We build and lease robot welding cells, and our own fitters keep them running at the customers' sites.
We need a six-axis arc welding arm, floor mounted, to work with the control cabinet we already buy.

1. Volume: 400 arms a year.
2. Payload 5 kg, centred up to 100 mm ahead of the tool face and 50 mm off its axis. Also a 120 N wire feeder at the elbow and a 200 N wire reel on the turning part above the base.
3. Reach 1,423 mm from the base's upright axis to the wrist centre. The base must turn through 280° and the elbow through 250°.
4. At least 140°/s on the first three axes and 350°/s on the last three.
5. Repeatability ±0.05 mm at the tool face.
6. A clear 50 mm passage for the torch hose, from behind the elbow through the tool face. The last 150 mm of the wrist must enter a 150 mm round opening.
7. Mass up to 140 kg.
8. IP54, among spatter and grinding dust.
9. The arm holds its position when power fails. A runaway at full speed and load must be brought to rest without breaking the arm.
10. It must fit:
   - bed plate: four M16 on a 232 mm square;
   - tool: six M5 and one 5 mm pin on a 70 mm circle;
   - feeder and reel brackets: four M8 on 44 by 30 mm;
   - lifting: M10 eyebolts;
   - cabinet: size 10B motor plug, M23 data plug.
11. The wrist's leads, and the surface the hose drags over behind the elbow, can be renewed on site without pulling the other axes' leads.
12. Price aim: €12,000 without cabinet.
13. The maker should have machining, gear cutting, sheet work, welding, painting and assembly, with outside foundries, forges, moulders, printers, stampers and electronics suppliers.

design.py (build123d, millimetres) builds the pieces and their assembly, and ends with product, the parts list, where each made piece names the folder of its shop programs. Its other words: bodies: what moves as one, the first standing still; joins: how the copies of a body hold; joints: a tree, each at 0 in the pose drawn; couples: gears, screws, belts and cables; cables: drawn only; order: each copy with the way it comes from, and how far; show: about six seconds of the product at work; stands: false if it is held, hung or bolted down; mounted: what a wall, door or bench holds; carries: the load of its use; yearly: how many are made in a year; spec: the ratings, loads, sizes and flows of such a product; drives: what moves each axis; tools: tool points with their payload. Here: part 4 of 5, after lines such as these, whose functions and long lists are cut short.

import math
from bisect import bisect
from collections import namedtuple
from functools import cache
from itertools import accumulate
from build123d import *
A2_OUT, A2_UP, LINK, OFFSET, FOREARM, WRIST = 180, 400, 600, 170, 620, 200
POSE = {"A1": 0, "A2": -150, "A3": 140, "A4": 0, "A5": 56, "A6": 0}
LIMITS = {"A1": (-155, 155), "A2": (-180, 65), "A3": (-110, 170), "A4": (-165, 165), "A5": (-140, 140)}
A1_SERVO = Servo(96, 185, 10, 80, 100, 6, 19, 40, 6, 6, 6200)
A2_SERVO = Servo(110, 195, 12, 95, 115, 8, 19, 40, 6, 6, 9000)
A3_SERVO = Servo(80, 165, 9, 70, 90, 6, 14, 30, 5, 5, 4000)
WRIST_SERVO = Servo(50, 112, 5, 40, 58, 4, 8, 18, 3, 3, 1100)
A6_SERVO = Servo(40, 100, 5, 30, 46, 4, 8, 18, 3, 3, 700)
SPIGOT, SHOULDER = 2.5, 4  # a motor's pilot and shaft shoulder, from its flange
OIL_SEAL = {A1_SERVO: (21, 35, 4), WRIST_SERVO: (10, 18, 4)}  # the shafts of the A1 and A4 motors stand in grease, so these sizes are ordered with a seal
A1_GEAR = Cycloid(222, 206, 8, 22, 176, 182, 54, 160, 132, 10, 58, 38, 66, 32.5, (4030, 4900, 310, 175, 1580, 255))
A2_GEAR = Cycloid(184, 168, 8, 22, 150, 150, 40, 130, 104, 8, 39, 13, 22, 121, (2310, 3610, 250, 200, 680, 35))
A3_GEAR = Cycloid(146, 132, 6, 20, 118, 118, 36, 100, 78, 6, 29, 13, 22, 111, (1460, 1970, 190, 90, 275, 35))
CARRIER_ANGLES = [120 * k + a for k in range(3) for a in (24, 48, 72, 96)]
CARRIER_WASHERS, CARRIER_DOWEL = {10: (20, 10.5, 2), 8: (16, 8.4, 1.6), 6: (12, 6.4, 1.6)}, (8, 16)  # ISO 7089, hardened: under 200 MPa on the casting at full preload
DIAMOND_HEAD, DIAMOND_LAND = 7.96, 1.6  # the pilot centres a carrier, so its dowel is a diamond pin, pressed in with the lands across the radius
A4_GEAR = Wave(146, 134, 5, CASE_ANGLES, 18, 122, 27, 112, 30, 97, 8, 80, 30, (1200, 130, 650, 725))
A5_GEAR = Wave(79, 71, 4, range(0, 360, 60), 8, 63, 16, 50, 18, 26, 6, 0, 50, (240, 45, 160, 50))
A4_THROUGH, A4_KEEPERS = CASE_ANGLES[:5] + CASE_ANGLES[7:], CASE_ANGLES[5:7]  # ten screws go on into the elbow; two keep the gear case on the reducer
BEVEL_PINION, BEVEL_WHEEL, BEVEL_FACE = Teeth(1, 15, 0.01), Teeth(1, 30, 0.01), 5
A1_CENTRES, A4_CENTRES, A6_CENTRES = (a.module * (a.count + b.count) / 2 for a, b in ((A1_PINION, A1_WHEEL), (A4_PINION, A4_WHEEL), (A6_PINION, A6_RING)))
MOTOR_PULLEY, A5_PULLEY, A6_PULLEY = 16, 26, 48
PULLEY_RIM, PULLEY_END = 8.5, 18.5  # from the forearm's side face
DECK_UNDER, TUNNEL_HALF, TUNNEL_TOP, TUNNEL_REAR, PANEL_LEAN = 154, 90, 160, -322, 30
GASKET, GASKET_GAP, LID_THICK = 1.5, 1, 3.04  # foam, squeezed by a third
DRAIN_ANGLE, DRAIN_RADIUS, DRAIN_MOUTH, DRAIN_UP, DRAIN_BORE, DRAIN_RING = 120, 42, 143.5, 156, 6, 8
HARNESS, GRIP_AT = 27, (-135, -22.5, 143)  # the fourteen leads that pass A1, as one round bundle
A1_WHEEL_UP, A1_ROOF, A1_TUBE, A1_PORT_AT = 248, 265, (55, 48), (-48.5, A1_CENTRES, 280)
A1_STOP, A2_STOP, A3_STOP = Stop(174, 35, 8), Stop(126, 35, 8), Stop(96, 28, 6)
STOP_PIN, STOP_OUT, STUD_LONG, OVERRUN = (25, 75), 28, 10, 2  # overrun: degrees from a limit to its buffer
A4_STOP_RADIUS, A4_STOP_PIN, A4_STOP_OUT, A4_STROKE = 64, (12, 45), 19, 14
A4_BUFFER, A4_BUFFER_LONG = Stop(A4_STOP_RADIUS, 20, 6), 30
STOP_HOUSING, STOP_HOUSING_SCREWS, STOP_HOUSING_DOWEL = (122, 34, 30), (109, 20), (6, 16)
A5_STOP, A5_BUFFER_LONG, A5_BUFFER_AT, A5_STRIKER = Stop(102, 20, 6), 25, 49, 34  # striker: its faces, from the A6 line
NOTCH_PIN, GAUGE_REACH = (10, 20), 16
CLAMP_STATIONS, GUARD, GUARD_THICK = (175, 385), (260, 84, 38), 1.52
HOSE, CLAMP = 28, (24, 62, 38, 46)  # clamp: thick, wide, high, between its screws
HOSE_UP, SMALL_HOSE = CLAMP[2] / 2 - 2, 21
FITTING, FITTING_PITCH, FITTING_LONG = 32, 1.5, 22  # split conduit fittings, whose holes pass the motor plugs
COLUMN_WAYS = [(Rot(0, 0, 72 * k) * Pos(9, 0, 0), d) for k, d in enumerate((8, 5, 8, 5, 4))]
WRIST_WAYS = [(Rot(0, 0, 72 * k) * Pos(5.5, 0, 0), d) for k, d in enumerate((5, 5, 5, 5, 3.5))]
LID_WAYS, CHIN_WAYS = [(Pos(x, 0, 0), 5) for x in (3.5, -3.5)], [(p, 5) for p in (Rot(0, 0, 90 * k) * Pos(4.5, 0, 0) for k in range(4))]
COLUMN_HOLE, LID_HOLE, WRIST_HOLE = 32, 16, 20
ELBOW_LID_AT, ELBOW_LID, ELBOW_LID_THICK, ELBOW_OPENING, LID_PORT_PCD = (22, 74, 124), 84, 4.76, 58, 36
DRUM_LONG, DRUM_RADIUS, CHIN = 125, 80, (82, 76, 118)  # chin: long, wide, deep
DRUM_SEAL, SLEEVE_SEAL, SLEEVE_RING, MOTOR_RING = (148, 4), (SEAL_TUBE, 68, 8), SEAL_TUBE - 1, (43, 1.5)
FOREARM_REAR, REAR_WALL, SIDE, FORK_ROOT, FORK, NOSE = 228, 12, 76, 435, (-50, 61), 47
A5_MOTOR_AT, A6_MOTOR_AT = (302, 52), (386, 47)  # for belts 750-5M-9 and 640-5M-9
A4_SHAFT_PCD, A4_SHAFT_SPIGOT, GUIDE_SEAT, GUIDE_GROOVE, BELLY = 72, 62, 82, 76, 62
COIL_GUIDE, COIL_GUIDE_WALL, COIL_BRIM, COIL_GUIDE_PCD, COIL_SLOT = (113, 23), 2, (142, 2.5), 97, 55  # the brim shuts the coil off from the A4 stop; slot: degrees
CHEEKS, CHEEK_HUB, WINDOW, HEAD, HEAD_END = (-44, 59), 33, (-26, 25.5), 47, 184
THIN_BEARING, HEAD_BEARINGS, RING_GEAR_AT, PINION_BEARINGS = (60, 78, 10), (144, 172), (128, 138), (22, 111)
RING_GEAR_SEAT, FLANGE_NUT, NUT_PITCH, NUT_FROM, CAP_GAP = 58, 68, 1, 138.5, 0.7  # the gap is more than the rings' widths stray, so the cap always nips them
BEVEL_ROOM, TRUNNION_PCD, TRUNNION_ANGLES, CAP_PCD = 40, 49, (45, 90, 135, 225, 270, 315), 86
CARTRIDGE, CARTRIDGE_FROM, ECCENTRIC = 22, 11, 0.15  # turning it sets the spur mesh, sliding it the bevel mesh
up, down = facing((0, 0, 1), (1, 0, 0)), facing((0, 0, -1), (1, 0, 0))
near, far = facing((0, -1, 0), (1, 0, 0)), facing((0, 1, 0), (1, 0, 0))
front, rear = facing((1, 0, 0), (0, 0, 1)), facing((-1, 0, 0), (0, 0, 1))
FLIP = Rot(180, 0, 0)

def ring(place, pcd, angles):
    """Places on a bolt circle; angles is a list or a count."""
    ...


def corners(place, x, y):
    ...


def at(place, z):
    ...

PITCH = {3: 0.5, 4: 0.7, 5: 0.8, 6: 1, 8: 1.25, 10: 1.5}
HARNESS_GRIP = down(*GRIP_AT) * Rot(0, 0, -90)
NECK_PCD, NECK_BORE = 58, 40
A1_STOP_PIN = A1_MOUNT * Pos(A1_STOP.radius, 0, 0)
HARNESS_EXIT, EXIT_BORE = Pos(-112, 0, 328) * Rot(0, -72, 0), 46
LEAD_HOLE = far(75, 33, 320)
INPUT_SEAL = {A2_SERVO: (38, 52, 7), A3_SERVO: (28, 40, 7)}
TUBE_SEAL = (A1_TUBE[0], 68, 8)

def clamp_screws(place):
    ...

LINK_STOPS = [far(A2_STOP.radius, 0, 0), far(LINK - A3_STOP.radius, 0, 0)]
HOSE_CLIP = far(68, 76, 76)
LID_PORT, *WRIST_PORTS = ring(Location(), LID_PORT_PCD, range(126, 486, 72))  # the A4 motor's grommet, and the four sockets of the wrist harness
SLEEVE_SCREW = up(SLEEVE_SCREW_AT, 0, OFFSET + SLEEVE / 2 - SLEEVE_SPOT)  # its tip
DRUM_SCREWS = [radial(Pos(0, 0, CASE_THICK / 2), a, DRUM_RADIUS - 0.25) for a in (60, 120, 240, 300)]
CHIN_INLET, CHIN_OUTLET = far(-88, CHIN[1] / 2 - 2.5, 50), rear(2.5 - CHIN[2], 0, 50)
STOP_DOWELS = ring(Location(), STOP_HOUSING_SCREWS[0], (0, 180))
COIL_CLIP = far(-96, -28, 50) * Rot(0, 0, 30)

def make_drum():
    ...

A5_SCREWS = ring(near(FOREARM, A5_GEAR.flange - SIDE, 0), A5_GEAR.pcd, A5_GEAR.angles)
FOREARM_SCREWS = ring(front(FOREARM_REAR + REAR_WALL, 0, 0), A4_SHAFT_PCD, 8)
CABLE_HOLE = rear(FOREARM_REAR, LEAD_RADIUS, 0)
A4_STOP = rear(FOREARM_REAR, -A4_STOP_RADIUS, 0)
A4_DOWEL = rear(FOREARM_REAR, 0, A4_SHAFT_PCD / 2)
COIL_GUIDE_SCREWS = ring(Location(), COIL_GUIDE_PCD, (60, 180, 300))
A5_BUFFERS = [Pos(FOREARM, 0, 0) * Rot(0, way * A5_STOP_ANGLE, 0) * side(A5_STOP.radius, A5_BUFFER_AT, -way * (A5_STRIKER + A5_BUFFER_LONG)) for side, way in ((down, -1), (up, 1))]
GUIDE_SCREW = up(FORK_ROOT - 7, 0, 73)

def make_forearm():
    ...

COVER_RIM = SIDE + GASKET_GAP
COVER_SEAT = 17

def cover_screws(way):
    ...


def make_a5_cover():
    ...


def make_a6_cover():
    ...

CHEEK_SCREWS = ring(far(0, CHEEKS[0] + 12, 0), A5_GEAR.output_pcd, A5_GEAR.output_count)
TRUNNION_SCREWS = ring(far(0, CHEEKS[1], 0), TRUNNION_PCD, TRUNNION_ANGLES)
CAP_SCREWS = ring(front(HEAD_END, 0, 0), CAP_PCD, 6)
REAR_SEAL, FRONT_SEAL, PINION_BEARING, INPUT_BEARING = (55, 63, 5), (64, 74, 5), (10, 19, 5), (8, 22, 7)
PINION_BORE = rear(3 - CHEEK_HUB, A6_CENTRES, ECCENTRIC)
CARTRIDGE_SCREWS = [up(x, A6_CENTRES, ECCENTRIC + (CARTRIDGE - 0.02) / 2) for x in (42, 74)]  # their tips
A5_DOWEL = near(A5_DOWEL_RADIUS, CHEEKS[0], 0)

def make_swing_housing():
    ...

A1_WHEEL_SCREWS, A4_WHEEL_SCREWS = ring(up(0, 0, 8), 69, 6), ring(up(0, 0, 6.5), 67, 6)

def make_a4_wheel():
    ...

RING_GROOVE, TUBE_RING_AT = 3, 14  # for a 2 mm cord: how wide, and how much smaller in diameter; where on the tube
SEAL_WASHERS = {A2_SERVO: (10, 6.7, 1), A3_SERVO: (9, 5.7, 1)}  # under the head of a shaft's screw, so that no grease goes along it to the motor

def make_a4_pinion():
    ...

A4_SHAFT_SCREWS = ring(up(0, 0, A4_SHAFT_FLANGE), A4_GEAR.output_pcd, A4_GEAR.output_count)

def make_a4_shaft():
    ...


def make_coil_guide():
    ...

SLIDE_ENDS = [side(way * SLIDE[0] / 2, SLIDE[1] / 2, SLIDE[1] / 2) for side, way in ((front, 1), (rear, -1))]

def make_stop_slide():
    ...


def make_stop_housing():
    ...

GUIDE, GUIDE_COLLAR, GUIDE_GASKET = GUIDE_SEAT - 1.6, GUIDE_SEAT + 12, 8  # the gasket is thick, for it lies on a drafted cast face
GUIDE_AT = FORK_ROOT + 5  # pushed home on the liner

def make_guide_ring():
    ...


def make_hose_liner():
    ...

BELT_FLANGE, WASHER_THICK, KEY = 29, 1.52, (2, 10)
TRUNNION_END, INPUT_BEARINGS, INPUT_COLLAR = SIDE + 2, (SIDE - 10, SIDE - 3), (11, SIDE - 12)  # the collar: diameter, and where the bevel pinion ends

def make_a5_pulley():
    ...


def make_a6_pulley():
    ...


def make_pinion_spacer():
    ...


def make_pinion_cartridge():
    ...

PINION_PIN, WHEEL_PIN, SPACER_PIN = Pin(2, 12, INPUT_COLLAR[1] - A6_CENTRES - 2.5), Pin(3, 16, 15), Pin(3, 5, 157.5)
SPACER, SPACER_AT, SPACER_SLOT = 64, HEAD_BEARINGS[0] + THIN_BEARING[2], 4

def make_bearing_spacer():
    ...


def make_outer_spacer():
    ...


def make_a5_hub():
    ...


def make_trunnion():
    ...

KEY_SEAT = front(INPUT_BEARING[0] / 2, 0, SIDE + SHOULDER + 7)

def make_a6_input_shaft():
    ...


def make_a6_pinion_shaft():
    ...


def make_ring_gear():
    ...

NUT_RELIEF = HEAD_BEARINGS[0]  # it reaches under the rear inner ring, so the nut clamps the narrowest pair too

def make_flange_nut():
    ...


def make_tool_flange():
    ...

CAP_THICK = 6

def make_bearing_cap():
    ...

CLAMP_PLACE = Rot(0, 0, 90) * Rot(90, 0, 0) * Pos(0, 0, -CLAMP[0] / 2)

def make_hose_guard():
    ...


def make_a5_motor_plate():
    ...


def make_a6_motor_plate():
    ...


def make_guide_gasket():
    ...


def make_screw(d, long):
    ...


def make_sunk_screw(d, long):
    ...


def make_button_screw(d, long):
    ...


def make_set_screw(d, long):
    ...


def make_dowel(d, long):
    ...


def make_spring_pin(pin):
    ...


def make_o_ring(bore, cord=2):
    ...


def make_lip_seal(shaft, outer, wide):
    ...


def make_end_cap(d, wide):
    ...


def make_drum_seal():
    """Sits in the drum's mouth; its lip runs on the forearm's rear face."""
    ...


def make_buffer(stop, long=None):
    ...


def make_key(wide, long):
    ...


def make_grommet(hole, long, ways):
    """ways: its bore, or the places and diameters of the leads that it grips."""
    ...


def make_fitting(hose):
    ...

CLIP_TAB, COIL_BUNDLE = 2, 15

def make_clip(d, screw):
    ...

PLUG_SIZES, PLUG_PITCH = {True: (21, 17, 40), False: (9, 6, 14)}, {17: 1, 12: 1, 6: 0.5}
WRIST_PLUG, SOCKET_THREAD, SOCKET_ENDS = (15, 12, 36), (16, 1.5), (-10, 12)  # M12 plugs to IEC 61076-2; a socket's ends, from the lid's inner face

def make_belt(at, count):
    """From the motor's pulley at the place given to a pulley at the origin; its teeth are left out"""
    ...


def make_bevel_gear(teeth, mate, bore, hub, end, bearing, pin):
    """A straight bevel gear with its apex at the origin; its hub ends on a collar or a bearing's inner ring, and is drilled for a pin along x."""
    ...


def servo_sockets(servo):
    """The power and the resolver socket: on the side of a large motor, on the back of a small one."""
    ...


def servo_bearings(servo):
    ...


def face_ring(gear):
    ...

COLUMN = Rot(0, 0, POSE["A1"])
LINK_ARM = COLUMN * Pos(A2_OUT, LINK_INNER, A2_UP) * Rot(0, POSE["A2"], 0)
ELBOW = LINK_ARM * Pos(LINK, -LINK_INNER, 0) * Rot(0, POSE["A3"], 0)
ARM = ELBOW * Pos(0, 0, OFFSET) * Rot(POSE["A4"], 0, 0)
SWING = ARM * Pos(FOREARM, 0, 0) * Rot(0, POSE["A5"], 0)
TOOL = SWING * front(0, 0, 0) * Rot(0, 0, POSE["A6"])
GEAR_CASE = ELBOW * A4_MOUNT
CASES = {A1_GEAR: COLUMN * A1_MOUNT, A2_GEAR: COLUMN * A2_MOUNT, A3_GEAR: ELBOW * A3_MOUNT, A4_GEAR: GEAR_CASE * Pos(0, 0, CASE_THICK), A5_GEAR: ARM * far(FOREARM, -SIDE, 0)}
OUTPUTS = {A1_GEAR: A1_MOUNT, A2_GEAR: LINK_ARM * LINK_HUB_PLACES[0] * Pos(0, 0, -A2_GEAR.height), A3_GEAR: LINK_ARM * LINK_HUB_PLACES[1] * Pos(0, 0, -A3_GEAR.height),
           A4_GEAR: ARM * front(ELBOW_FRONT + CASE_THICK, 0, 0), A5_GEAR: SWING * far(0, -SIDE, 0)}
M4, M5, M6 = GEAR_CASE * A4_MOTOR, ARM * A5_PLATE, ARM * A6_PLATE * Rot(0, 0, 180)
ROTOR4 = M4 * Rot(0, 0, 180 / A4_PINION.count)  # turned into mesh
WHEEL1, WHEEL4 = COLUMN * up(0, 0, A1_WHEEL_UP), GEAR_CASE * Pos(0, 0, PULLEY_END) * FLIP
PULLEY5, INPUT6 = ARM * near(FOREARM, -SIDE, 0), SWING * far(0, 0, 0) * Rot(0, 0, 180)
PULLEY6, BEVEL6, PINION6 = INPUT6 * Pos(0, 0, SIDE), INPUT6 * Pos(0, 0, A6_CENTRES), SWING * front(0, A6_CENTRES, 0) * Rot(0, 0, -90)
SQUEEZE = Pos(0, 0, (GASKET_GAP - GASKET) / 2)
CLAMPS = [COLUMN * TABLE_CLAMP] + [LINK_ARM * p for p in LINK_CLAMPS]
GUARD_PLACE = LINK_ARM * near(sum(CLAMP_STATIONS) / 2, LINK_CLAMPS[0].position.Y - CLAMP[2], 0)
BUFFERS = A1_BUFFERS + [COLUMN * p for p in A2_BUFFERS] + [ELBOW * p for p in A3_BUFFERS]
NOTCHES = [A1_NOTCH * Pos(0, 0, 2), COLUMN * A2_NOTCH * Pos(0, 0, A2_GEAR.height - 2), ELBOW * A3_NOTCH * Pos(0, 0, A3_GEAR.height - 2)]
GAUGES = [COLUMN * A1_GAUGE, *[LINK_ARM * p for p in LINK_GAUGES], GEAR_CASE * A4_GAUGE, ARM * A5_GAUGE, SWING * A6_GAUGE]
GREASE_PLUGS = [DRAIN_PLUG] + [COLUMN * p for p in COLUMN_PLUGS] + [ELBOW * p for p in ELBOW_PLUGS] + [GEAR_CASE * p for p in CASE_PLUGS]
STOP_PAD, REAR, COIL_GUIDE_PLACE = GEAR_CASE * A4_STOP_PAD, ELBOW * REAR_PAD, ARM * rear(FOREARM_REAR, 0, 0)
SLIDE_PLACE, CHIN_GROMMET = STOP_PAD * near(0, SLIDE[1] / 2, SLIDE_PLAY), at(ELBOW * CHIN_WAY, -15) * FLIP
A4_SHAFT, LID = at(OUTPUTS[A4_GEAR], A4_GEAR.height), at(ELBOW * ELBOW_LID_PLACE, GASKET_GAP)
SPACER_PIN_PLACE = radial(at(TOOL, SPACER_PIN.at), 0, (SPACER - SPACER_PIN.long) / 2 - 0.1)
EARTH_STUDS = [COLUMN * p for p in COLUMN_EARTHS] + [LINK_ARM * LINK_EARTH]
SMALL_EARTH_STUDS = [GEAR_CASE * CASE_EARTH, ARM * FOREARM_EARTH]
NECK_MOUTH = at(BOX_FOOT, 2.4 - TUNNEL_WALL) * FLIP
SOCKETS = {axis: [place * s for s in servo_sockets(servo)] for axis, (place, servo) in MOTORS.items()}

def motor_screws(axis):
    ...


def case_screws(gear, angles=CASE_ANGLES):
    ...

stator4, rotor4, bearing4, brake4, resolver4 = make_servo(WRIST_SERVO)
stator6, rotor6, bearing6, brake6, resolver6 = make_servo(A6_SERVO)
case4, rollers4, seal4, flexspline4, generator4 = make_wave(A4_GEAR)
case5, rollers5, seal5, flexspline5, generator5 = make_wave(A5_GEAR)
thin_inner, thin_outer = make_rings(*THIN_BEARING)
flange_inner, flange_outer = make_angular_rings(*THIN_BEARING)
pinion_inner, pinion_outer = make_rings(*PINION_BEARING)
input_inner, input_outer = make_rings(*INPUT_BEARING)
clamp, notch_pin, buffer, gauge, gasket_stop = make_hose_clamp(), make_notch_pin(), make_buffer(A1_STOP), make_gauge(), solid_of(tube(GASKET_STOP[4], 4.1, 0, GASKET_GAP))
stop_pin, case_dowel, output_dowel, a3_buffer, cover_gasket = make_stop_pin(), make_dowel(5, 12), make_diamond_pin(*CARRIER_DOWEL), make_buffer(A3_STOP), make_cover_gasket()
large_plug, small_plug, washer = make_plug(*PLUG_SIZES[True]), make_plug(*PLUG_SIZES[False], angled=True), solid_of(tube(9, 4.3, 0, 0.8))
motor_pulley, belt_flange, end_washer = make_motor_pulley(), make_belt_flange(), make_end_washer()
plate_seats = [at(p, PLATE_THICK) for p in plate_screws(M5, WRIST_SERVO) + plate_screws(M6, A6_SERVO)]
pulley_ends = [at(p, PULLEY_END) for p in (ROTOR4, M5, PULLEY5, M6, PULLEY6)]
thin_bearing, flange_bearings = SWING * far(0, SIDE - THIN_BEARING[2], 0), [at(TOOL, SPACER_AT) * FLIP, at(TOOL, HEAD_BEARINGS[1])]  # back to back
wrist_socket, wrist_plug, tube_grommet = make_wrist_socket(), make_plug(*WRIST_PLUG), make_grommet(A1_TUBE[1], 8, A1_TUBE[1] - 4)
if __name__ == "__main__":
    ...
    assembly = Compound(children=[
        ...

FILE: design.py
        *[m * p * bearing4 for m in (M4, M5) for p in servo_bearings(WRIST_SERVO)],  # Wrist motor bearing
        *[at(p, SPIGOT - OIL_SEAL[WRIST_SERVO][2]) * make_lip_seal(*OIL_SEAL[WRIST_SERVO]) for p in (M4, M5)],  # Wrist motor seal
        at(M4, 0.58) * make_o_ring(*MOTOR_RING),  # A4 motor O-ring-1
        *[p * brake4 for p in (M4, M5)],  # Wrist brake
        *[p * resolver4 for p in (M4, M5)],  # Wrist resolver
        *[p * make_screw(4, 10) for p in motor_screws("A4")],  # A4 motor screw
        ROTOR4 * make_a4_pinion(),  # A4 pinion-1
        WHEEL4 * make_a4_wheel(),  # A4 wheel-1
        *[WHEEL4 * p * make_screw(3, 12) for p in A4_WHEEL_SCREWS],  # A4 wheel screw
        CASES[A4_GEAR] * case4,  # A4 reducer case-1
        CASES[A4_GEAR] * rollers4,  # A4 crossed roller bearing-1
        at(CASES[A4_GEAR], A4_GEAR.nose_end) * FLIP * seal4,  # A4 output seal-1
        OUTPUTS[A4_GEAR] * flexspline4,  # A4 flexspline-1
        CASES[A4_GEAR] * generator4,  # A4 wave generator-1
        *[p * make_screw(5, 50) for p in case_screws(A4_GEAR, A4_THROUGH)],  # A4 case screw
        *[p * make_screw(5, 30) for p in case_screws(A4_GEAR, A4_KEEPERS)],  # A4 keeper screw
        A4_SHAFT * make_a4_shaft(),  # A4 shaft-1
        at(A4_SHAFT, SLEEVE_SEAL[2] - 3) * FLIP * make_lip_seal(*SLEEVE_SEAL),  # Sleeve seal-1
        *[A4_SHAFT * p * make_screw(5, 16) for p in A4_SHAFT_SCREWS],  # A4 output screw
        at(ARM * A4_DOWEL, -6) * case_dowel,  # A4 dowel-1
        GEAR_CASE * make_drum(),  # Drum-1
        *[GEAR_CASE * p * make_sunk_screw(4, 10) for p in DRUM_SCREWS],  # Drum screw
        at(GEAR_CASE, DRUM_LONG) * make_drum_seal(),  # Drum seal-1
        at(ARM * A4_STOP, A4_STOP_OUT - A4_STOP_PIN[1]) * make_dowel(*A4_STOP_PIN),  # A4 stop pin-1
        SLIDE_PLACE * make_stop_slide(),  # Stop slide-1
        *[SLIDE_PLACE * p * make_buffer(A4_BUFFER, A4_BUFFER_LONG) for p in SLIDE_ENDS],  # A4 buffer
        STOP_PAD * make_stop_housing(),  # Stop housing-1
        *[at(STOP_PAD * p, -STOP_HOUSING_DOWEL[1] / 2) * make_dowel(*STOP_HOUSING_DOWEL) for p in STOP_DOWELS],  # Stop housing dowel
        *[p * make_screw(6, 45) for p in corners(at(STOP_PAD, STOP_HOUSING[2]), *STOP_HOUSING_SCREWS)],  # Stop housing screw
        COIL_GUIDE_PLACE * make_coil_guide(),  # Coil guide-1
        *[at(COIL_GUIDE_PLACE * p, COIL_GUIDE[1] - 8) * make_screw(4, 25) for p in COIL_GUIDE_SCREWS],  # Coil guide screw

        ARM * make_forearm(),  # Forearm-1
        *[ARM * p * make_screw(5, 20) for p in FOREARM_SCREWS],  # Forearm screw
        ARM * front(GUIDE_AT, 0, 0) * make_guide_ring(),  # Guide ring-1
        ARM * front((FORK_ROOT + GUIDE_AT - GUIDE_GASKET) / 2, 0, 0) * make_guide_gasket(),  # Guide gasket-1
        ARM * rear(GUIDE_AT, 0, 0) * make_hose_liner(),  # Hose liner-1
        ARM * up(GUIDE_SCREW.position.X, 0, GUIDE_GROOVE / 2 + 16) * make_set_screw(6, 16),  # Guide ring screw-1
        M6 * stator6,  # A6 motor stator-1
        M6 * rotor6,  # A6 motor rotor-1
        *[M6 * p * bearing6 for p in servo_bearings(A6_SERVO)],  # A6 motor bearing
        M6 * brake6,  # A6 brake-1
        M6 * resolver6,  # A6 resolver-1
        M5 * make_a5_motor_plate(),  # A5 motor plate-1
        M6 * make_a6_motor_plate(),  # A6 motor plate-1
        *[p * make_screw(4, 10) for p in motor_screws("A5") + motor_screws("A6")],  # Wrist motor screw
        *[p * washer for p in plate_seats],  # Plate washer
        *[at(p, 0.8) * make_button_screw(4, 12) for p in plate_seats],  # Plate screw
        *[p * motor_pulley for p in (M5, M6)],  # Motor pulley
        PULLEY5 * make_a5_pulley(),  # A5 pulley-1
        PULLEY6 * make_a6_pulley(),  # A6 pulley-1
        *[pulley_ends[k] * belt_flange for k in (1, 3)],  # Belt flange
        *[pulley_ends[k] * end_washer for k in (0, 2, 4)],  # End washer
        *[at(p, WASHER_THICK) * make_button_screw(3, 8) for p in pulley_ends],  # End screw
        ARM * near(FOREARM, -SIDE - PULLEY_RIM - 0.5, 0) * make_belt((A5_MOTOR_AT[0] - FOREARM, A5_MOTOR_AT[1]), A5_PULLEY),  # A5 belt-1
        ARM * far(FOREARM, SIDE + PULLEY_RIM + 0.5, 0) * make_belt((A6_MOTOR_AT[0] - FOREARM, -A6_MOTOR_AT[1]), A6_PULLEY),  # A6 belt-1
        *[ARM * near(0, y, 0) * SQUEEZE * cover_gasket for y in (-SIDE, COVER_RIM)],  # Cover gasket
        *[at(ARM * p, -COVER_SEAT - GASKET_GAP) * gasket_stop for way in (-1, 1) for p in cover_screws(way)],  # Cover gasket stop
        ARM * make_a5_cover(),  # A5 belt cover-1
        ARM * make_a6_cover(),  # A6 belt cover-1
        *[ARM * p * make_screw(4, 25) for way in (-1, 1) for p in cover_screws(way)],  # Cover screw
        CASES[A5_GEAR] * case5,  # A5 reducer case-1
        CASES[A5_GEAR] * rollers5,  # A5 crossed roller bearing-1
        at(CASES[A5_GEAR], A5_GEAR.nose_end) * FLIP * seal5,  # A5 output seal-1
        OUTPUTS[A5_GEAR] * flexspline5,  # A5 flexspline-1
        CASES[A5_GEAR] * generator5,  # A5 wave generator-1
        *[at(ARM * p, A5_GEAR.flange) * make_screw(4, 16) for p in A5_SCREWS],  # A5 case screw

        SWING * make_swing_housing(),  # Swing housing-1
        OUTPUTS[A5_GEAR] * make_a5_hub(),  # A5 hub-1
        at(SWING * A5_DOWEL, -6) * make_dowel(4, 12),  # A5 dowel-1
        *[SWING * p * make_screw(5, 35) for p in CHEEK_SCREWS],  # A5 output screw
        SWING * far(0, 0, 0) * make_trunnion(),  # Trunnion-1
        *[at(SWING * p, TRUNNION_END - CHEEKS[1]) * make_screw(4, 25) for p in TRUNNION_SCREWS],  # Trunnion screw
        thin_bearing * thin_inner,  # Thin bearing inner-1
        thin_bearing * thin_outer,  # Thin bearing outer-1
        INPUT6 * make_a6_input_shaft(),  # A6 input shaft-1
        at(INPUT6 * KEY_SEAT, -0.6 * KEY[0]) * make_key(*KEY),  # Key-1
        *[at(INPUT6, z) * input_inner for z in INPUT_BEARINGS],  # Input bearing inner
        *[at(INPUT6, z) * input_outer for z in INPUT_BEARINGS],  # Input bearing outer
        BEVEL6 * make_bevel_gear(BEVEL_PINION, BEVEL_WHEEL, 6, 12, INPUT_COLLAR[1] - A6_CENTRES, INPUT_BEARING, PINION_PIN),  # Bevel pinion-1
        BEVEL6 * front(0, 0, PINION_PIN.at) * make_spring_pin(PINION_PIN),  # Bevel pinion pin-1
        PINION6 * make_bevel_gear(BEVEL_WHEEL, BEVEL_PINION, 10, 17, PINION_BEARINGS[0], PINION_BEARING, WHEEL_PIN),  # Bevel wheel-1
        PINION6 * front(0, 0, WHEEL_PIN.at) * make_spring_pin(WHEEL_PIN),  # Bevel wheel pin-1
        PINION6 * make_a6_pinion_shaft(),  # A6 pinion shaft-1
        at(PINION6, PINION_BEARINGS[0] + PINION_BEARING[2]) * make_pinion_spacer(),  # Pinion spacer-1
        *[at(PINION6, z) * pinion_inner for z in PINION_BEARINGS],  # Pinion bearing inner
        *[at(PINION6, z) * pinion_outer for z in PINION_BEARINGS],  # Pinion bearing outer
        SWING * front(0, A6_CENTRES, 0) * make_pinion_cartridge(),  # Pinion cartridge-1
        *[at(SWING * p, 12) * make_set_screw(5, 12) for p in CARTRIDGE_SCREWS],  # Cartridge screw
        SWING * far(0, WINDOW[1] + 0.2, 0) * make_end_cap(BEVEL_ROOM, 5),  # Bevel room cap-1
        SWING * PINION_BORE * FLIP * make_end_cap(CARTRIDGE, 7),  # Pinion bore cap-1
        TOOL * make_tool_flange(),  # Tool flange-1
        *[p * flange_inner for p in flange_bearings],  # Flange bearing inner
        *[p * flange_outer for p in flange_bearings],  # Flange bearing outer
        TOOL * make_flange_nut(),  # Flange nut-1
        TOOL * make_ring_gear(),  # Ring gear-1
        at(TOOL, SPACER_AT) * make_bearing_spacer(),  # Bearing spacer-1
        SPACER_PIN_PLACE * make_spring_pin(SPACER_PIN),  # Spacer pin-1
        SWING * front(SPACER_AT, 0, 0) * make_outer_spacer(),  # Outer spacer-1
        SWING * front(0, 0, 0) * make_bearing_cap(),  # Bearing cap-1

        *[at(SWING * p, CAP_THICK) * make_screw(3, 12) for p in CAP_SCREWS],  # Cap screw
        SWING * front(121, 0, 0) * make_lip_seal(*REAR_SEAL),  # Rear flange seal-1
        SWING * rear(HEAD_END + 4, 0, 0) * make_lip_seal(*FRONT_SEAL),  # Front flange seal-1

        *[p * CLAMP_PLACE * clamp for p in CLAMPS],  # Hose clamp
        GUARD_PLACE * make_hose_guard(),  # Hose guard-1
        *[at(s, CLAMP[2] + (GUARD_THICK if k else 0)) * make_screw(5, 50) for k, p in enumerate(CLAMPS) for s in clamp_screws(p)],  # Clamp screw
        NECK_MOUTH * make_grommet(NECK_BORE, 8, 24),  # Neck grommet-1
        HARNESS_GRIP * make_clip(HARNESS, 6),  # Harness grip-1
        at(HARNESS_GRIP, CLIP_TAB) * make_screw(6, 16),  # Harness grip screw-1
        *[p * tube_grommet for p in (up(0, 0, A1_ROOF + 10), down(0, 0, DECK_UNDER - 2))],  # Tube grommet
        COLUMN * HARNESS_EXIT * make_grommet(EXIT_BORE, 12, HOSE),  # Exit grommet-1
        COLUMN * LEAD_HOLE * make_grommet(COLUMN_HOLE, 9, COLUMN_WAYS),  # Lead grommet-1
        at(LID * LID_PORT, ELBOW_LID_THICK) * make_grommet(LID_HOLE, 7, LID_WAYS),  # Lid grommet-1
        ARM * CABLE_HOLE * make_grommet(WRIST_HOLE, 14, WRIST_WAYS),  # Wrist grommet-1
        CHIN_GROMMET * make_grommet(WRIST_HOLE, 14, CHIN_WAYS),  # Chin grommet-1
        GEAR_CASE * CHIN_INLET * make_fitting(HOSE),  # Inlet fitting-1
        GEAR_CASE * CHIN_OUTLET * make_fitting(SMALL_HOSE),  # Outlet fitting-1
        ELBOW * HOSE_CLIP * make_clip(SMALL_HOSE, 6),  # Hose clip-1
        at(ELBOW * HOSE_CLIP, CLIP_TAB) * make_screw(6, 12),  # Hose clip screw-1
        GEAR_CASE * COIL_CLIP * make_clip(COIL_BUNDLE, 4),  # Coil clip-1
        at(GEAR_CASE * COIL_CLIP, CLIP_TAB) * make_screw(4, 10),  # Coil clip screw-1
        *[p * make_screw(5, 10) for p in EARTH_STUDS],  # Earth stud
        *[p * make_screw(4, 8) for p in SMALL_EARTH_STUDS],  # Small earth stud
        *[p * buffer for p in BUFFERS[:4]],  # Buffer
        *[p * a3_buffer for p in BUFFERS[4:]],  # A3 buffer
        *[ARM * p * make_buffer(A5_STOP, A5_BUFFER_LONG) for p in A5_BUFFERS],  # A5 buffer
        *[at(p, STOP_OUT - STOP_PIN[1]) * stop_pin for p in (COLUMN * A1_STOP_PIN, *[LINK_ARM * s for s in LINK_STOPS])],  # Stop pin
        *[at(p, -NOTCH_PIN[1]) * notch_pin for p in NOTCHES],  # Notch pin
        *[p * gauge for p in GAUGES],  # Zeroing gauge
        *[at(p, -1.5) * make_set_screw(10, 8) for p in GREASE_PLUGS],  # Grease plug
        *[p * large_plug for axis in ("A1", "A2", "A3") for p in SOCKETS[axis]],  # Motor plug
        *[p * small_plug for axis in ("A4", "A5", "A6") for p in SOCKETS[axis]],  # Wrist motor plug
    ])


# ================================================================ the product
ORANGE, BLACK, STEEL, DARK_STEEL, ALLOY = "#f07d1e paint", "black paint", "steel", "blackened steel", "aluminium"
CAST = "aluminium A356"  # the foundry brings each casting to T6 before it is machined
BAR, GEAR_STEEL, SHEET, PLATE, RUBBER, FOAM = "aluminium 6061-T6", "alloy steel 42CrMo4", "steel DC01", "mild steel S235", "rubber NBR", "foam"  # the foam is closed-cell EPDM
pieces, bodies = {}, {"base": []}


def listed(name, on, words):
    """Lists a piece, and its copies on their bodies: on is a body, or pairs of body and count."""
    pieces[name] = words
    carriers = [on] if isinstance(on, str) else [body_ for body_, count in zip(on[::2], on[1::2]) for _ in range(count)]
    for k, carrier in enumerate(carriers):
        bodies.setdefault(carrier, []).append(f"{name}-{k + 1}")


def made(name, on, material, finish, **words):
    listed(name, on, dict(folder=name.lower().replace(" ", "_"), material=material, finish=finish, **words))


def bought(name, on, what, finish=None, **words):
    listed(name, on, dict(bought=what, **({"finish": finish} if finish else {}), **words))


def every(name, *numbers):
    return [c for copies in bodies.values() for c in copies if c.rpartition("-")[0] == name and (not numbers or int(c.rpartition("-")[2]) in numbers)]


def point(place, x=0, y=0, z=0):
    return [round(v, 3) for v in (place * Pos(x, y, z)).position]


def way(place, x=0, y=0, z=1):
    return [round(v, 6) for v in (place * Pos(x, y, z)).position - place.position]


def threads(places, d, depth, pitch=None, male=False):
    return [{"male": male, "d": d, "pitch": pitch or PITCH[d], "from": point(p), "to": point(p, z=-depth)} for p in places]


def servo_unit(name, servo, rating, fixed, rotors, parts=None):
    what, grams, twice = f"AC servo motor {rating} with resolver, PTC thermal protector{', oil seal' * (servo in OIL_SEAL)} and 24 V brake", servo.grams, [v * 2 if k % 2 else v for k, v in enumerate(fixed)]
    thread = PLUG_SIZES[servo.square > 60][1]
    bought(f"{name} motor stator", fixed, what, BLACK, grams=round(0.68 * grams), threads=threads(servo_sockets(servo), thread, thread / 2 + 0.5, PLUG_PITCH[thread]))
    bought(f"{name} motor rotor", rotors, what, STEEL, grams=round(0.2 * grams), threads=threads([up(0, 0, servo.reach)], servo.end_screw, 3 * servo.end_screw))
    bought(f"{name} motor bearing", twice, what, STEEL, grams=round(0.009 * grams))
    if servo in OIL_SEAL:
        bought(f"{name} motor seal", fixed, what, "#5a2a20 rubber", material="rubber FKM", grams=round(OIL_SEAL[servo][1] / 8))
    bought(f"{name} brake", fixed, what, DARK_STEEL, grams=round(0.062 * grams))
    bought(f"{name} resolver", fixed, what, "copper", grams=round(0.04 * grams))


def cycloid_unit(axis, gear, case, carrier, sun):
    what = f"{'hollow ' * (gear is A1_GEAR)}cycloidal reducer {gear.outer} mm, {gear.ratio} : 1"
    bought(f"{axis} reducer case", case, what, DARK_STEEL, grams=gear.grams[0])
    bought(f"{axis} reducer carrier", carrier, what, STEEL, grams=gear.grams[1], threads=threads(ring(up(0, 0, gear.height), gear.carrier_pcd, CARRIER_ANGLES), gear.carrier_screw, 2.1 * gear.carrier_screw))
    bought(f"{axis} main bearing", (case, 2), what, STEEL, grams=gear.grams[2])
    bought(f"{axis} output seal", case, what, "#5a2a20 rubber", material="rubber FKM", grams=20)
    bought(f"{axis} crankshaft", (carrier, 3), what, DARK_STEEL, grams=gear.grams[3])
    bought(f"{axis} cycloid disc", (carrier, 2), what, STEEL, grams=gear.grams[4])
    bought(f"{axis} input gear", sun, what, DARK_STEEL, grams=gear.grams[5], threads=threads(ring(down(0, 0, -28), 69, 6), 5, 9) * (gear is A1_GEAR))
    bought(f"{axis} pilot O-ring", case, f"ORING {gear.pilot - RING_GROOVE}x2")
    bought(f"{axis} face O-ring", carrier, f"ORING {face_ring(gear)}x2")


def wave_unit(axis, gear, case, output, input_threads):
    what = f"{'hollow ' * (gear is A4_GEAR)}strain wave reducer {gear.outer} mm, {gear.ratio} : 1"
    bought(f"{axis} reducer case", case, what, DARK_STEEL, grams=gear.grams[0])
    bought(f"{axis} crossed roller bearing", case, what, STEEL, grams=gear.grams[1])
    bought(f"{axis} output seal", case, what, "#5a2a20 rubber", material="rubber FKM", grams=round(gear.nose / 15))
    bought(f"{axis} flexspline", output, what, STEEL, grams=gear.grams[2], threads=threads(ring(up(0, 0, gear.height), gear.output_pcd, gear.output_count), 5, 9.5))
    bought(f"{axis} wave generator", f"{axis} input", what, STEEL, grams=gear.grams[3], threads=input_threads)


def lip_seal(name, on, sizes):
    bought(name, on, "radial shaft seal {}x{}x{} FKM".format(*sizes), "#5a2a20 rubber", material="rubber FKM", grams=round(sizes[1] / 4))


made("Base", "base", CAST, BLACK)
made("Panel gasket", "base", FOAM, "black rubber")
made("Connector plate", "base", PLATE, BLACK)
made("Board box", "base", CAST, BLACK)
made("Resolver board", "base", "FR4", "green")
made("Box gasket", "base", FOAM, "black rubber")
made("Box lid", "base", "aluminium 5052-H32", "#55554f paint")
made("Cable tube", "base", "steel C45", STEEL)
made("Column", "column", CAST, ORANGE)
made("A1 wheel", "A1 input", GEAR_STEEL, STEEL)
made("A1 pinion", "A1 rotor", GEAR_STEEL, STEEL)
made("A2 input shaft", "A2 rotor", GEAR_STEEL, STEEL)
made("Link arm", "link arm", CAST, ORANGE)
made("Hose clamp", ("column", 1, "link arm", 2), BAR, ALLOY)
made("Hose guard", "link arm", SHEET, BLACK)
made("A3 input shaft", "A3 rotor", GEAR_STEEL, STEEL)
made("Elbow housing", "elbow", CAST, ORANGE)
made("Elbow lid", "elbow", "aluminium 5052-H32", ORANGE)
made("Lid gasket", "elbow", FOAM, "black rubber")
made("Rear lid", "elbow", "aluminium 5052-H32", ORANGE)
made("Rear gasket", "elbow", FOAM, "black rubber")
made("A4 gear case", "elbow", BAR, ALLOY)
made("Seal tube", "elbow", "steel C45", DARK_STEEL)
made("Hose sleeve", "elbow", "acetal (POM)", "black plastic")
made("A4 pinion", "A4 rotor", GEAR_STEEL, STEEL)
made("A4 wheel", "A4 input", GEAR_STEEL, STEEL)
made("Drum", "elbow", CAST, "#2e2f31 paint")
made("Stop housing", "elbow", BAR, "#2e2f31 paint")
made("Stop slide", "elbow", GEAR_STEEL, DARK_STEEL)
made("Coil guide", "forearm", "PA12", "black plastic")
made("A4 shaft", "forearm", "steel C45", DARK_STEEL)
made("Forearm", "forearm", CAST, ORANGE)
made("Guide ring", "forearm", "acetal (POM)", "black plastic")
made("Guide gasket", "forearm", FOAM, "black rubber")
made("Hose liner", "forearm", BAR, ALLOY)
made("A5 motor plate", "forearm", PLATE, DARK_STEEL)
made("A6 motor plate", "forearm", PLATE, DARK_STEEL)
made("Motor pulley", ("A5 rotor", 1, "A6 rotor", 1), BAR, ALLOY)
made("A5 pulley", "A5 input", BAR, ALLOY)
made("A6 pulley", "A6 input", BAR, ALLOY)
made("Belt flange", ("A5 rotor", 1, "A6 rotor", 1), SHEET, "zinc steel")
made("End washer", ("A4 rotor", 1, "A5 input", 1, "A6 input", 1), SHEET, "zinc steel")
made("Cover gasket", ("forearm", 2), FOAM, "black rubber")
made("A5 belt cover", "forearm", CAST, BLACK)
made("A6 belt cover", "forearm", CAST, BLACK)
made("Swing housing", "swing", CAST, ORANGE)
made("A5 hub", "swing", "steel C45", DARK_STEEL)
made("Pinion cartridge", "swing", "steel C45", STEEL)
made("Trunnion", "swing", "steel C45", STEEL)
made("A6 input shaft", "A6 input", GEAR_STEEL, STEEL)
made("A6 pinion shaft", "A6 pinion", GEAR_STEEL, STEEL)
made("Pinion spacer", "A6 pinion", "steel C45", STEEL)
made("Bearing cap", "swing", BAR, ORANGE)
made("Tool flange", "flange", GEAR_STEEL, DARK_STEEL, threads=threads([up(0, 0, NUT_RELIEF)], THIN_BEARING[0], NUT_RELIEF - RING_GEAR_AT[1], NUT_PITCH, True))
made("Flange nut", "flange", "steel C45", STEEL, threads=threads([up(0, 0, HEAD_BEARINGS[0])], THIN_BEARING[0], HEAD_BEARINGS[0] - NUT_FROM, NUT_PITCH))
made("Ring gear", "flange", GEAR_STEEL, STEEL)
made("Bearing spacer", "flange", "steel C45", STEEL)
made("Outer spacer", "swing", "steel C45", STEEL)
made("Notch pin", ("base", 1, "column", 1, "elbow", 1), "stainless steel 303", "stainless steel")
made("Stop pin", ("column", 1, "link arm", 2), GEAR_STEEL, DARK_STEEL)

servo_unit("A1", A1_SERVO, "1.2 kW 3.5 Nm", ("column", 1), "A1 rotor")
servo_unit("A2", A2_SERVO, "2 kW 6.3 Nm", ("column", 1), "A2 rotor")
servo_unit("A3", A3_SERVO, "1 kW 2.5 Nm", ("elbow", 1), "A3 rotor")
servo_unit("Wrist", WRIST_SERVO, "0.3 kW 0.55 Nm", ("elbow", 1, "forearm", 1), ("A4 rotor", 1, "A5 rotor", 1))
servo_unit("A6", A6_SERVO, "0.15 kW 0.32 Nm", ("forearm", 1), "A6 rotor")
cycloid_unit("A1", A1_GEAR, "column", "base", "A1 input")
cycloid_unit("A2", A2_GEAR, "column", "link arm", "A2 rotor")
cycloid_unit("A3", A3_GEAR, "elbow", "link arm", "A3 rotor")
wave_unit("A4", A4_GEAR, "elbow", "forearm", threads(ring(down(0, 0, -5.5), 67, 6), 3, 7.5))
wave_unit("A5", A5_GEAR, "forearm", "swing", threads([down(0, 0, -WRIST_SERVO.reach)], 3, 9))
lip_seal("Tube seal", "column", TUBE_SEAL)
lip_seal("A2 input seal", "column", INPUT_SEAL[A2_SERVO])
lip_seal("A3 input seal", "elbow", INPUT_SEAL[A3_SERVO])
lip_seal("Sleeve seal", "forearm", SLEEVE_SEAL)
lip_seal("Rear flange seal", "swing", REAR_SEAL)
lip_seal("Front flange seal", "swing", FRONT_SEAL)
bought("Tube O-ring", "base", f"ORING {A1_TUBE[0] - RING_GROOVE}x2")
bought("Sleeve O-ring", "elbow", f"ORING {SLEEVE_RING}x2")
bought("Drain O-ring", "base", f"ORING {DRAIN_RING}x2")
bought("A4 motor O-ring", "elbow", "ORING {}x{}".format(*MOTOR_RING))
bought("Drum seal", "elbow", f"axial lip seal for a {DRUM_SEAL[0]} mm bore, NBR", "black rubber", material=RUBBER, grams=12)
bought("Bevel room cap", "swing", "sealing end cap 40x5 NBR", "black rubber", material=RUBBER, grams=7)
bought("Pinion bore cap", "swing", "sealing end cap 22x7 NBR", "black rubber", material=RUBBER, grams=3)
bought("Thin bearing inner", "swing", "ball bearing 61812 2RS", STEEL, grams=40)
bought("Thin bearing outer", "forearm", "ball bearing 61812 2RS", STEEL, grams=65)
for name_, on_, grams_ in (("inner", "flange", 42), ("outer", "swing", 58)):
    bought(f"Flange bearing {name_}", (on_, 2), "angular-contact ball bearing 71812 AC, 60x78x10, matched back to back for 300 N of preload", STEEL, grams=grams_)
for name_, on_, grams_ in (("inner", "A6 input", 4), ("outer", "swing", 8)):  # their seals keep the bevel gears' grease off the belt
    bought(f"Input bearing {name_}", (on_, 2), "ball bearing 608 2RS", STEEL, grams=grams_)
bought("Pinion bearing inner", ("A6 pinion", 2), "BEARING 6800")
bought("Pinion bearing outer", ("swing", 2), "BEARING 6800")
bought("Bevel pinion", "A6 input", "hardened and lapped steel bevel gear, module 1, 15 teeth", DARK_STEEL, grams=8)
bought("Bevel wheel", "A6 pinion", "hardened and lapped steel bevel gear, module 1, 30 teeth", DARK_STEEL, grams=28)
bought("Bevel pinion pin", "A6 input", "spring pin ISO 8752 2x12", DARK_STEEL, material="spring steel", grams=0.2)
bought("Bevel wheel pin", "A6 pinion", "spring pin ISO 8752 3x16", DARK_STEEL, material="spring steel", grams=0.6)
bought("Spacer pin", "flange", "spring pin ISO 8752 3x5", DARK_STEEL, material="spring steel", grams=0.2)
bought("A5 belt", "forearm", "toothed belt HTD 750-5M-9", "black rubber", material="rubber CR", grams=25)
bought("A6 belt", "forearm", "toothed belt HTD 640-5M-9", "black rubber", material="rubber CR", grams=21)
bought("Key", "A6 input", "parallel key DIN 6885 A 2x2x10", STEEL, grams=0.3)
for name_, on_, stop_, long_, grams_ in (("Buffer", ("base", 2, "column", 2), A1_STOP, A1_STOP.buffer, 75), ("A3 buffer", ("elbow", 2), A3_STOP, A3_STOP.buffer, 40), ("A5 buffer", ("forearm", 2), A5_STOP, A5_BUFFER_LONG, 20)):
    bought(name_, on_, f"polyurethane stop buffer {stop_.buffer}x{long_} with steel cap and M{stop_.stud} stud", "black plastic", grams=grams_, threads=threads([Location()], stop_.stud, STUD_LONG, male=True))
bought("A4 buffer", ("elbow", 2), f"polyurethane stop buffer {A4_BUFFER.buffer}x{A4_BUFFER_LONG} with M{A4_BUFFER.stud} stud, 90 Shore A", "black rubber", material="TPU", grams=18,
       threads=threads([Location()], A4_BUFFER.stud, STUD_LONG, male=True))
bought("Carrier dowel", ("base", 1, "link arm", 2), "hardened diamond locating pin {}x{}, head {}".format(*CARRIER_DOWEL, DIAMOND_HEAD), STEEL, material="bearing steel 100Cr6", grams=5)
bought("A4 stop pin", "forearm", "hardened dowel pin ISO 8734 {}x{}".format(*A4_STOP_PIN), STEEL, material="bearing steel 100Cr6", grams=39)
for axis_, on_, d_, grams_ in (("A1", "base", 10, 3.6), ("A2", "link arm", 8, 1.8), ("A3", "link arm", 6, 1)):
    bought(f"{axis_} carrier washer", (on_, 12), f"hardened washer ISO 7089 M{d_}, 300 HV", DARK_STEEL, material="steel C45", grams=grams_)
for axis_, servo_ in (("A2", A2_SERVO), ("A3", A3_SERVO)):
    bought(f"{axis_} seal washer", f"{axis_} rotor", "bonded seal washer {1}x{0}x{2}, steel with FKM lip".format(*SEAL_WASHERS[servo_]), "zinc steel", material=SHEET, grams=0.3)
for name_, on_ in (("Box gasket stop", ("base", 4)), ("Lid gasket stop", ("elbow", 4)), ("Rear gasket stop", ("elbow", 6)), ("Cover gasket stop", ("forearm", 12))):
    bought(name_, on_, "shim washer DIN 988 4x8x1", STEEL, grams=0.3)
bought("Zeroing gauge", ("column", 1, "link arm", 2, "elbow", 1, "forearm", 1, "swing", 1), "gauge cartridge M8x1 with cap", DARK_STEEL, grams=10, threads=threads([Location()], 8, 9, 1, True))
bought("Grease plug", ("base", 1, "column", 3, "elbow", 4), "screw plug DIN 906 M10x1", "zinc steel", grams=4, threads=threads([Location()], 10, 8, 1, True))
bought("Motor plug", ("column", 4, "elbow", 2), "keyed circular plug M17, 630 V 14 A", "nickel", grams=90, threads=threads([Location()], 17, 8.5, PLUG_PITCH[17], True))
bought("Wrist motor plug", ("elbow", 2, "forearm", 4), "keyed angled motor plug 400 V 3 A", "black plastic", grams=6, threads=threads([Location()], 6, 3, PLUG_PITCH[6], True))
for name_, what_ in (("power", "M-coded, 5 poles and earth, 630 V 8 A"), ("signal", "A-coded, 8 poles, screened, 30 V 2 A")):
    bought(f"Wrist {name_} socket", ("elbow", 2), f"M12 panel socket, {what_}", "nickel", grams=15,
           threads=threads([up(0, 0, 8)], SOCKET_THREAD[0], 8, SOCKET_THREAD[1], True) + threads([up(0, 0, SOCKET_ENDS[1])], WRIST_PLUG[1], WRIST_PLUG[1] / 2 + 0.5, PLUG_PITCH[12]))
    bought(f"Wrist {name_} plug", ("elbow", 2), f"M12 plug, {what_}", "black plastic", grams=20, threads=threads([Location()], WRIST_PLUG[1], WRIST_PLUG[1] / 2, PLUG_PITCH[12], True))
bought("Motor socket", "base", "heavy-duty bulkhead connector, size 10B, 24 poles and earth, 400 V 16 A", "#8c9094 paint", grams=260)
bought("Data socket", "base", "M23 bulkhead connector, 17 poles, 60 V 3 A", "nickel", grams=55)
bought("Probe socket", "base", "M12 panel socket with cap, 4 poles, 60 V 2 A", "nickel", grams=18, threads=threads([Location()], 12, 9, 1, True))
for name_, on_, hole_ in (("Neck", "base", NECK_BORE), ("Tube", ("base", 2), A1_TUBE[1]), ("Exit", "column", EXIT_BORE)):
    bought(f"{name_} grommet", on_, f"split push-in cable grommet for a {hole_} mm hole", "black rubber", material=RUBBER)
for name_, on_, hole_ in (("Lead grommet", "column", COLUMN_HOLE), ("Lid grommet", "elbow", LID_HOLE), ("Chin grommet", "elbow", WRIST_HOLE), ("Wrist grommet", "forearm", WRIST_HOLE)):
    bought(name_, on_, f"split multi-hole cable grommet with strain relief for a {hole_} mm hole", "black rubber", material=RUBBER)
for name_, hose_ in (("Inlet", HOSE), ("Outlet", SMALL_HOSE)):
    bought(f"{name_} fitting", "elbow", f"split conduit gland M{FITTING}x{FITTING_PITCH} for {hose_} mm hose, IP65", "black plastic", material="PA6", grams=18, threads=threads([Location()], FITTING, 9, FITTING_PITCH, True))
for name_, on_, d_ in (("Harness grip", "base", HARNESS), ("Hose clip", "elbow", SMALL_HOSE), ("Coil clip", "elbow", COIL_BUNDLE)):
    bought(name_, on_, f"rubber-lined P-clip DIN 3016, {d_} mm", "zinc steel", grams=d_ - 6)
# Cap screws are class 12.9, button and sunk heads 10.9; all go in with medium threadlocker, which also seals the tapped holes that go through.
# The case screws of A1 to A3 get their full preload; other screws that end in aluminium are tightened as class 8.8.
# Machined faces that close a room without a gasket (box neck, A1 motor, gear case, drum, stop housing, A4 shaft, trunnion, bearing cap, the base on its bed plate) get flange sealant.
for name_, on_, what_ in (
        ("Panel screw", ("base", 4), "M5x16"), ("Motor socket screw", ("base", 4), "M4x8"), ("Data socket screw", ("base", 4), "M3x6"), ("Earth screw", "base", "M6x12"), ("Base earth screw", "base", "M4x6"),
        ("Box screw", ("base", 4), "M5x70"), ("Board screw", ("base", 4), "M3x8"), ("Box lid screw", ("base", 4), "M4x12"),
        ("A1 case screw", ("column", 12), "M8x40"), ("A1 carrier screw", ("base", 12), "M10x30"), ("A1 wheel screw", ("A1 input", 6), "M5x16"), ("A1 motor screw", ("column", 4), "M6x20"), ("A1 pinion screw", "A1 rotor", "M6x25"),
        ("A2 case screw", ("column", 12), "M8x40"), ("A2 carrier screw", ("link arm", 12), "M8x30"), ("A2 motor screw", ("column", 4), "M8x25"), ("A2 shaft screw", "A2 rotor", "M6x50"),
        ("A3 case screw", ("elbow", 12), "M6x35"), ("A3 carrier screw", ("link arm", 12), "M6x25"), ("A3 motor screw", ("elbow", 4), "M6x20"), ("A3 shaft screw", "A3 rotor", "M5x45"),
        ("Elbow lid screw", ("elbow", 4), "M4x16"), ("A4 motor screw", ("elbow", 4), "M4x10"), ("A4 wheel screw", ("A4 input", 6), "M3x12"), ("A4 case screw", ("elbow", 10), "M5x50"), ("A4 keeper screw", ("elbow", 2), "M5x30"),
        ("A4 output screw", ("forearm", 8), "M5x16"), ("Forearm screw", ("forearm", 8), "M5x20"), ("Wrist motor screw", ("forearm", 8), "M4x10"), ("Cover screw", ("forearm", 12), "M4x25"),
        ("A5 case screw", ("forearm", 6), "M4x16"), ("A5 output screw", ("swing", 6), "M5x35"), ("Trunnion screw", ("swing", 6), "M4x25"), ("Cap screw", ("swing", 6), "M3x12"),
        ("Clamp screw", ("column", 2, "link arm", 4), "M5x50"), ("Harness grip screw", "base", "M6x16"), ("Hose clip screw", "elbow", "M6x12"), ("Coil clip screw", "elbow", "M4x10"),
        ("Stop housing screw", ("elbow", 4), "M6x45"), ("Coil guide screw", ("forearm", 3), "M4x25"),
        ("Earth stud", ("column", 2, "link arm", 1), "M5x10"), ("Small earth stud", ("elbow", 1, "forearm", 1), "M4x8")):
    bought(name_, on_, f"ISO4762 {what_}")
for name_, on_, what_ in (
        ("Drum screw", ("elbow", 4), "ISO10642 M4x10"), ("Guide ring screw", "forearm", "ISO4026 M6x16"), ("Cartridge screw", ("swing", 2), "ISO4026 M5x12"),
        ("Seal tube screw", ("elbow", 4), "ISO10642 M4x10"), ("Sleeve screw", "elbow", "ISO4026 M6x45"), ("Rear lid screw", ("elbow", 6), "ISO7380 M4x12"), ("Stop housing dowel", ("elbow", 2), "ISO2338 6x16"),
        ("Plate screw", ("forearm", 8), "ISO7380 M4x12"), ("End screw", ("A4 rotor", 1, "A5 rotor", 1, "A5 input", 1, "A6 rotor", 1, "A6 input", 1), "ISO7380 M3x8"),
        ("Plate washer", ("forearm", 8), "ISO7089 M4"), ("Panel gasket stop", ("base", 4), "ISO7089 M5"), ("Earth nut", "base", "ISO4032 M6"), ("Case dowel", ("elbow", 2), "ISO2338 5x12"),
        ("A4 dowel", "forearm", "ISO2338 5x12"), ("A5 dowel", "swing", "ISO2338 4x12")):
    bought(name_, on_, what_)

PRESSED = [("Tube seal-1", "Column-1"), ("A2 input seal-1", "Column-1"), ("A3 input seal-1", "Elbow housing-1"), ("Sleeve seal-1", "A4 shaft-1"), ("Drum seal-1", "Drum-1"),
           ("Rear flange seal-1", "Swing housing-1"), ("Front flange seal-1", "Bearing cap-1"), ("Bevel room cap-1", "Swing housing-1"), ("Pinion bore cap-1", "Swing housing-1"), ("Ring gear-1", "Tool flange-1"),
           ("A4 stop pin-1", "Forearm-1"), ("A4 dowel-1", "A4 shaft-1"), ("A5 dowel-1", "A5 hub-1"), ("Spacer pin-1", "Tool flange-1"),
           ("Bevel pinion pin-1", "Bevel pinion-1"), ("Bevel pinion pin-1", "A6 input shaft-1"), ("Bevel wheel pin-1", "Bevel wheel-1"), ("Bevel wheel pin-1", "A6 pinion shaft-1"),
           ("Neck grommet-1", "Base-1"), ("Tube grommet-1", "Cable tube-1"), ("Tube grommet-2", "Base-1"), ("Exit grommet-1", "Column-1"), ("Lead grommet-1", "Column-1"), ("Lid grommet-1", "Elbow lid-1"),
           ("Chin grommet-1", "Elbow housing-1"), ("Wrist grommet-1", "Forearm-1"), *[(c, "Drum-1") for c in every("Stop housing dowel")],
           *zip(every("Notch pin"), ("Base-1", "Column-1", "Elbow housing-1")), *zip(every("Stop pin"), ("Column-1", "Link arm-1", "Link arm-1")), *zip(every("Carrier dowel"), ("Base-1", "Link arm-1", "Link arm-1")),
           *[(c, "Elbow housing-1") for c in every("Case dowel")], ("Thin bearing inner-1", "Trunnion-1"), ("Thin bearing outer-1", "Forearm-1"),
           *[(c, "Tool flange-1") for c in every("Flange bearing inner")], *[(c, "Swing housing-1") for c in every("Flange bearing outer")],
           *[(c, "Trunnion-1") for c in every("Input bearing outer")], *[(c, "Pinion cartridge-1") for c in every("Pinion bearing outer")]]


def hinge(name, on, moves, place):
    limits = {"range": [end - POSE[name] for end in LIMITS[name]]} if name in LIMITS else {}
    return {"name": name, "type": "hinge", "on": on, "moves": moves, "at": point(place), "axis": way(place), **limits}


def couple(follows, drive, follower, driver, **words):
    return {"follows": follows, "drive": drive, "between": [follower, driver], **words}


# ---------------------------------------------------------------- order of assembly
def put(what, place=None, travel=60, **words):
    """One step: pieces by name, copies or a group, brought along the z of a place."""
    copies = [c for w in ([what] if isinstance(what, str) else what) for c in ([w] if w[0] == "@" or w[-1].isdigit() else every(w))]
    return {"put": copies, **({"from": way(place), "travel": travel} if place else {}), **words}


def each(name, places, travel=40, first=1):
    return [put(f"{name}-{k + first}", p, travel) for k, p in enumerate(places)]


def group(name, place, travel, *steps):
    return [{"group": name, "steps": list(steps)}, put(f"@{name}", place, travel)]


def motor(name, number=1):
    return [f"{name} {part}-{number}" for part in ("motor stator", "motor rotor", "brake", "resolver")] + every(f"{name} motor bearing", 2 * number - 1, 2 * number) + every(f"{name} motor seal", number)


def cycloid(axis, place):
    return [put([f"{axis} {part}" for part in ("reducer case", "reducer carrier", "main bearing", "output seal", "crankshaft", "cycloid disc", "input gear")]),
            put(f"{axis} pilot O-ring", in_place="opened"), put(f"{axis} face O-ring", place, 10)]


def wave(axis):
    return [f"{axis} {part}" for part in ("reducer case", "crossed roller bearing", "output seal", "flexspline", "wave generator")]


def bearing(name, number):
    return [f"{name} inner-{number}", f"{name} outer-{number}"]


UP, DOWN, NEAR, FAR = up(0, 0, 0), down(0, 0, 0), near(0, 0, 0), far(0, 0, 0)
BACK, ALONG, BEHIND = GEAR_CASE * FLIP, GEAR_CASE, TOOL * FLIP
order = [
    put("Base"), put("Base earth screw", DOWN), put("Neck grommet", FAR, 30), *each("Buffer", BUFFERS[:2], 14), put("Notch pin-1", UP), put("Carrier dowel-1", UP), put("Drain O-ring", UP),
    *group("column", UP, 150,
           put("Column"), put("Tube seal", DOWN, 70), put("Stop pin-1", DOWN), put("A2 input seal", FAR), put("Notch pin-2", NEAR), put("Zeroing gauge-1", UP), put("Exit grommet", COLUMN * HARNESS_EXIT), put("Lead grommet-1", FAR),
           *group("A1 gear", DOWN, 90, *cycloid("A1", DOWN), put("A1 wheel", UP), put("A1 wheel screw", UP)),
           put("A1 case screw", DOWN), *group("tube", DOWN, 130, put("Cable tube"), put("Tube O-ring", in_place="opened"), put("Tube grommet-1", UP))),
    put("A1 carrier washer", DOWN), put("A1 carrier screw", DOWN), put("Tube grommet-2", DOWN), put("Harness grip", DOWN), put("Harness grip screw", DOWN),
    *group("A1 motor", UP, 260, put(motor("A1")), put("A1 pinion", DOWN), put("A1 pinion screw", DOWN)), put("A1 motor screw", UP, 200),
    *group("A2 gear", NEAR, 100, *cycloid("A2", NEAR)), put("A2 case screw", NEAR),
    *group("A2 motor", FAR, 120, put(motor("A2")), put("A2 input shaft", NEAR), put("A2 seal washer", NEAR), put("A2 shaft screw", NEAR)), put("A2 motor screw", FAR, 220),
    *each("Buffer", BUFFERS[2:4], 14, 3),
    *group("link arm", NEAR, 100, put("Link arm"), put(every("Stop pin", 2, 3), FAR), put(every("Carrier dowel", 2, 3), FAR)), put("A2 carrier washer", NEAR, 100), put("A2 carrier screw", NEAR, 100),
    *group("elbow", FAR, 100,
           put("Elbow housing"), put("A3 input seal", FAR), put("Notch pin-3", NEAR), put("Case dowel", ALONG),
           *group("A3 gear", NEAR, 100, *cycloid("A3", NEAR)), put("A3 case screw", NEAR),
           *group("A3 motor", FAR, 120, put(motor("A3")), put("A3 input shaft", NEAR), put("A3 seal washer", NEAR), put("A3 shaft screw", NEAR)), put("A3 motor screw", FAR, 190),
           *each("A3 buffer", BUFFERS[4:], 14)),
    put("A3 carrier washer", NEAR, 100), put("A3 carrier screw", NEAR, 100),
    put("Chin grommet", path=[way(BACK, z=40), way(ELBOW, y=-15, z=44), way(BACK, z=140)]),
    *group("A4 gear case", ALONG, 60,
           put("A4 gear case"), put("Sleeve O-ring", in_place="opened"), put("Seal tube", BACK, 80), put("Seal tube screw", BACK), put("A4 motor O-ring", BACK, 10)),
    *group("A4 gear", ALONG, 150, put(wave("A4")), put("A4 wheel", BACK), put("A4 wheel screw", BACK)), put("A4 keeper screw", ALONG), put("A4 case screw", ALONG), put("Small earth stud-1", ALONG),
    *group("A4 motor", BACK, 210, put(motor("Wrist")), put("A4 pinion", ALONG), put("End washer-1", ALONG), put("End screw-1", ALONG)), put("A4 motor screw", BACK, 180), put(every("Wrist motor plug", 1, 2), BACK),
    put("Hose sleeve", BACK, 170), put("Sleeve screw", ELBOW * SLEEVE_SCREW), put("Rear gasket", BACK), put("Rear gasket stop", REAR), put("Rear lid", BACK), put("Rear lid screw", REAR),
    *group("A4 shaft", ALONG, 100, put("A4 shaft"), put("Sleeve seal", BACK), put("A4 dowel", ALONG)), put("A4 output screw", ALONG, 90),
    *group("drum", ALONG, 150, put("Drum"), put("Drum seal", ALONG), put("Coil clip", BACK, 90), put("Coil clip screw", NEAR, 80), put("Stop housing dowel", FAR), put("Inlet fitting", NEAR), put("Outlet fitting", GEAR_CASE * CHIN_OUTLET)),
    *each("Drum screw", [GEAR_CASE * p for p in DRUM_SCREWS]),
    *group("forearm", ALONG, 40, put("Forearm"), put("A4 stop pin", BACK), put("Wrist grommet", BACK), put("Coil guide", BACK), put("Coil guide screw", BACK)),
    *group("A4 stop", FAR, 60, put("Stop housing"), *group("slide", NEAR, 60, put("Stop slide"), *each("A4 buffer", [SLIDE_PLACE * p for p in SLIDE_ENDS]))), put("Stop housing screw", FAR),
    put("Forearm screw", ALONG, 460), put("Small earth stud-2", ALONG, 460), put("Hose liner", ALONG, 470), {"group": "guide ring", "steps": [put("Guide ring"), put("Guide gasket", BACK)]},
    put("@guide ring", path=[way(ALONG, z=24), way(ARM, z=130)]), put("Guide ring screw", ARM * GUIDE_SCREW), *each("A5 buffer", [ARM * p for p in A5_BUFFERS]),

    *group("swing", ALONG, 100,
           put("Swing housing"), put("Rear flange seal", TOOL, 80),
           *group("flange", TOOL, 90,
                  put("Tool flange"), *group("cap", BEHIND, 80, put("Bearing cap"), put("Front flange seal", BEHIND)),
                  put(bearing("Flange bearing", 2), BEHIND, 70), put("Bearing spacer", BEHIND), put("Spacer pin", SPACER_PIN_PLACE, 15),
                  put("Outer spacer", BEHIND), put(bearing("Flange bearing", 1), BEHIND), put("Flange nut", BEHIND), put("Ring gear", BEHIND)),
           put("Zeroing gauge-6", GAUGES[5], 25), put("Cap screw", TOOL)),
    *group("A5 gear", NEAR, 60, put(wave("A5")), *group("A5 hub", FAR, 60, put("A5 hub"), put("A5 dowel", FAR))), put("A5 case screw", NEAR), put("A5 output screw", FAR, 150),
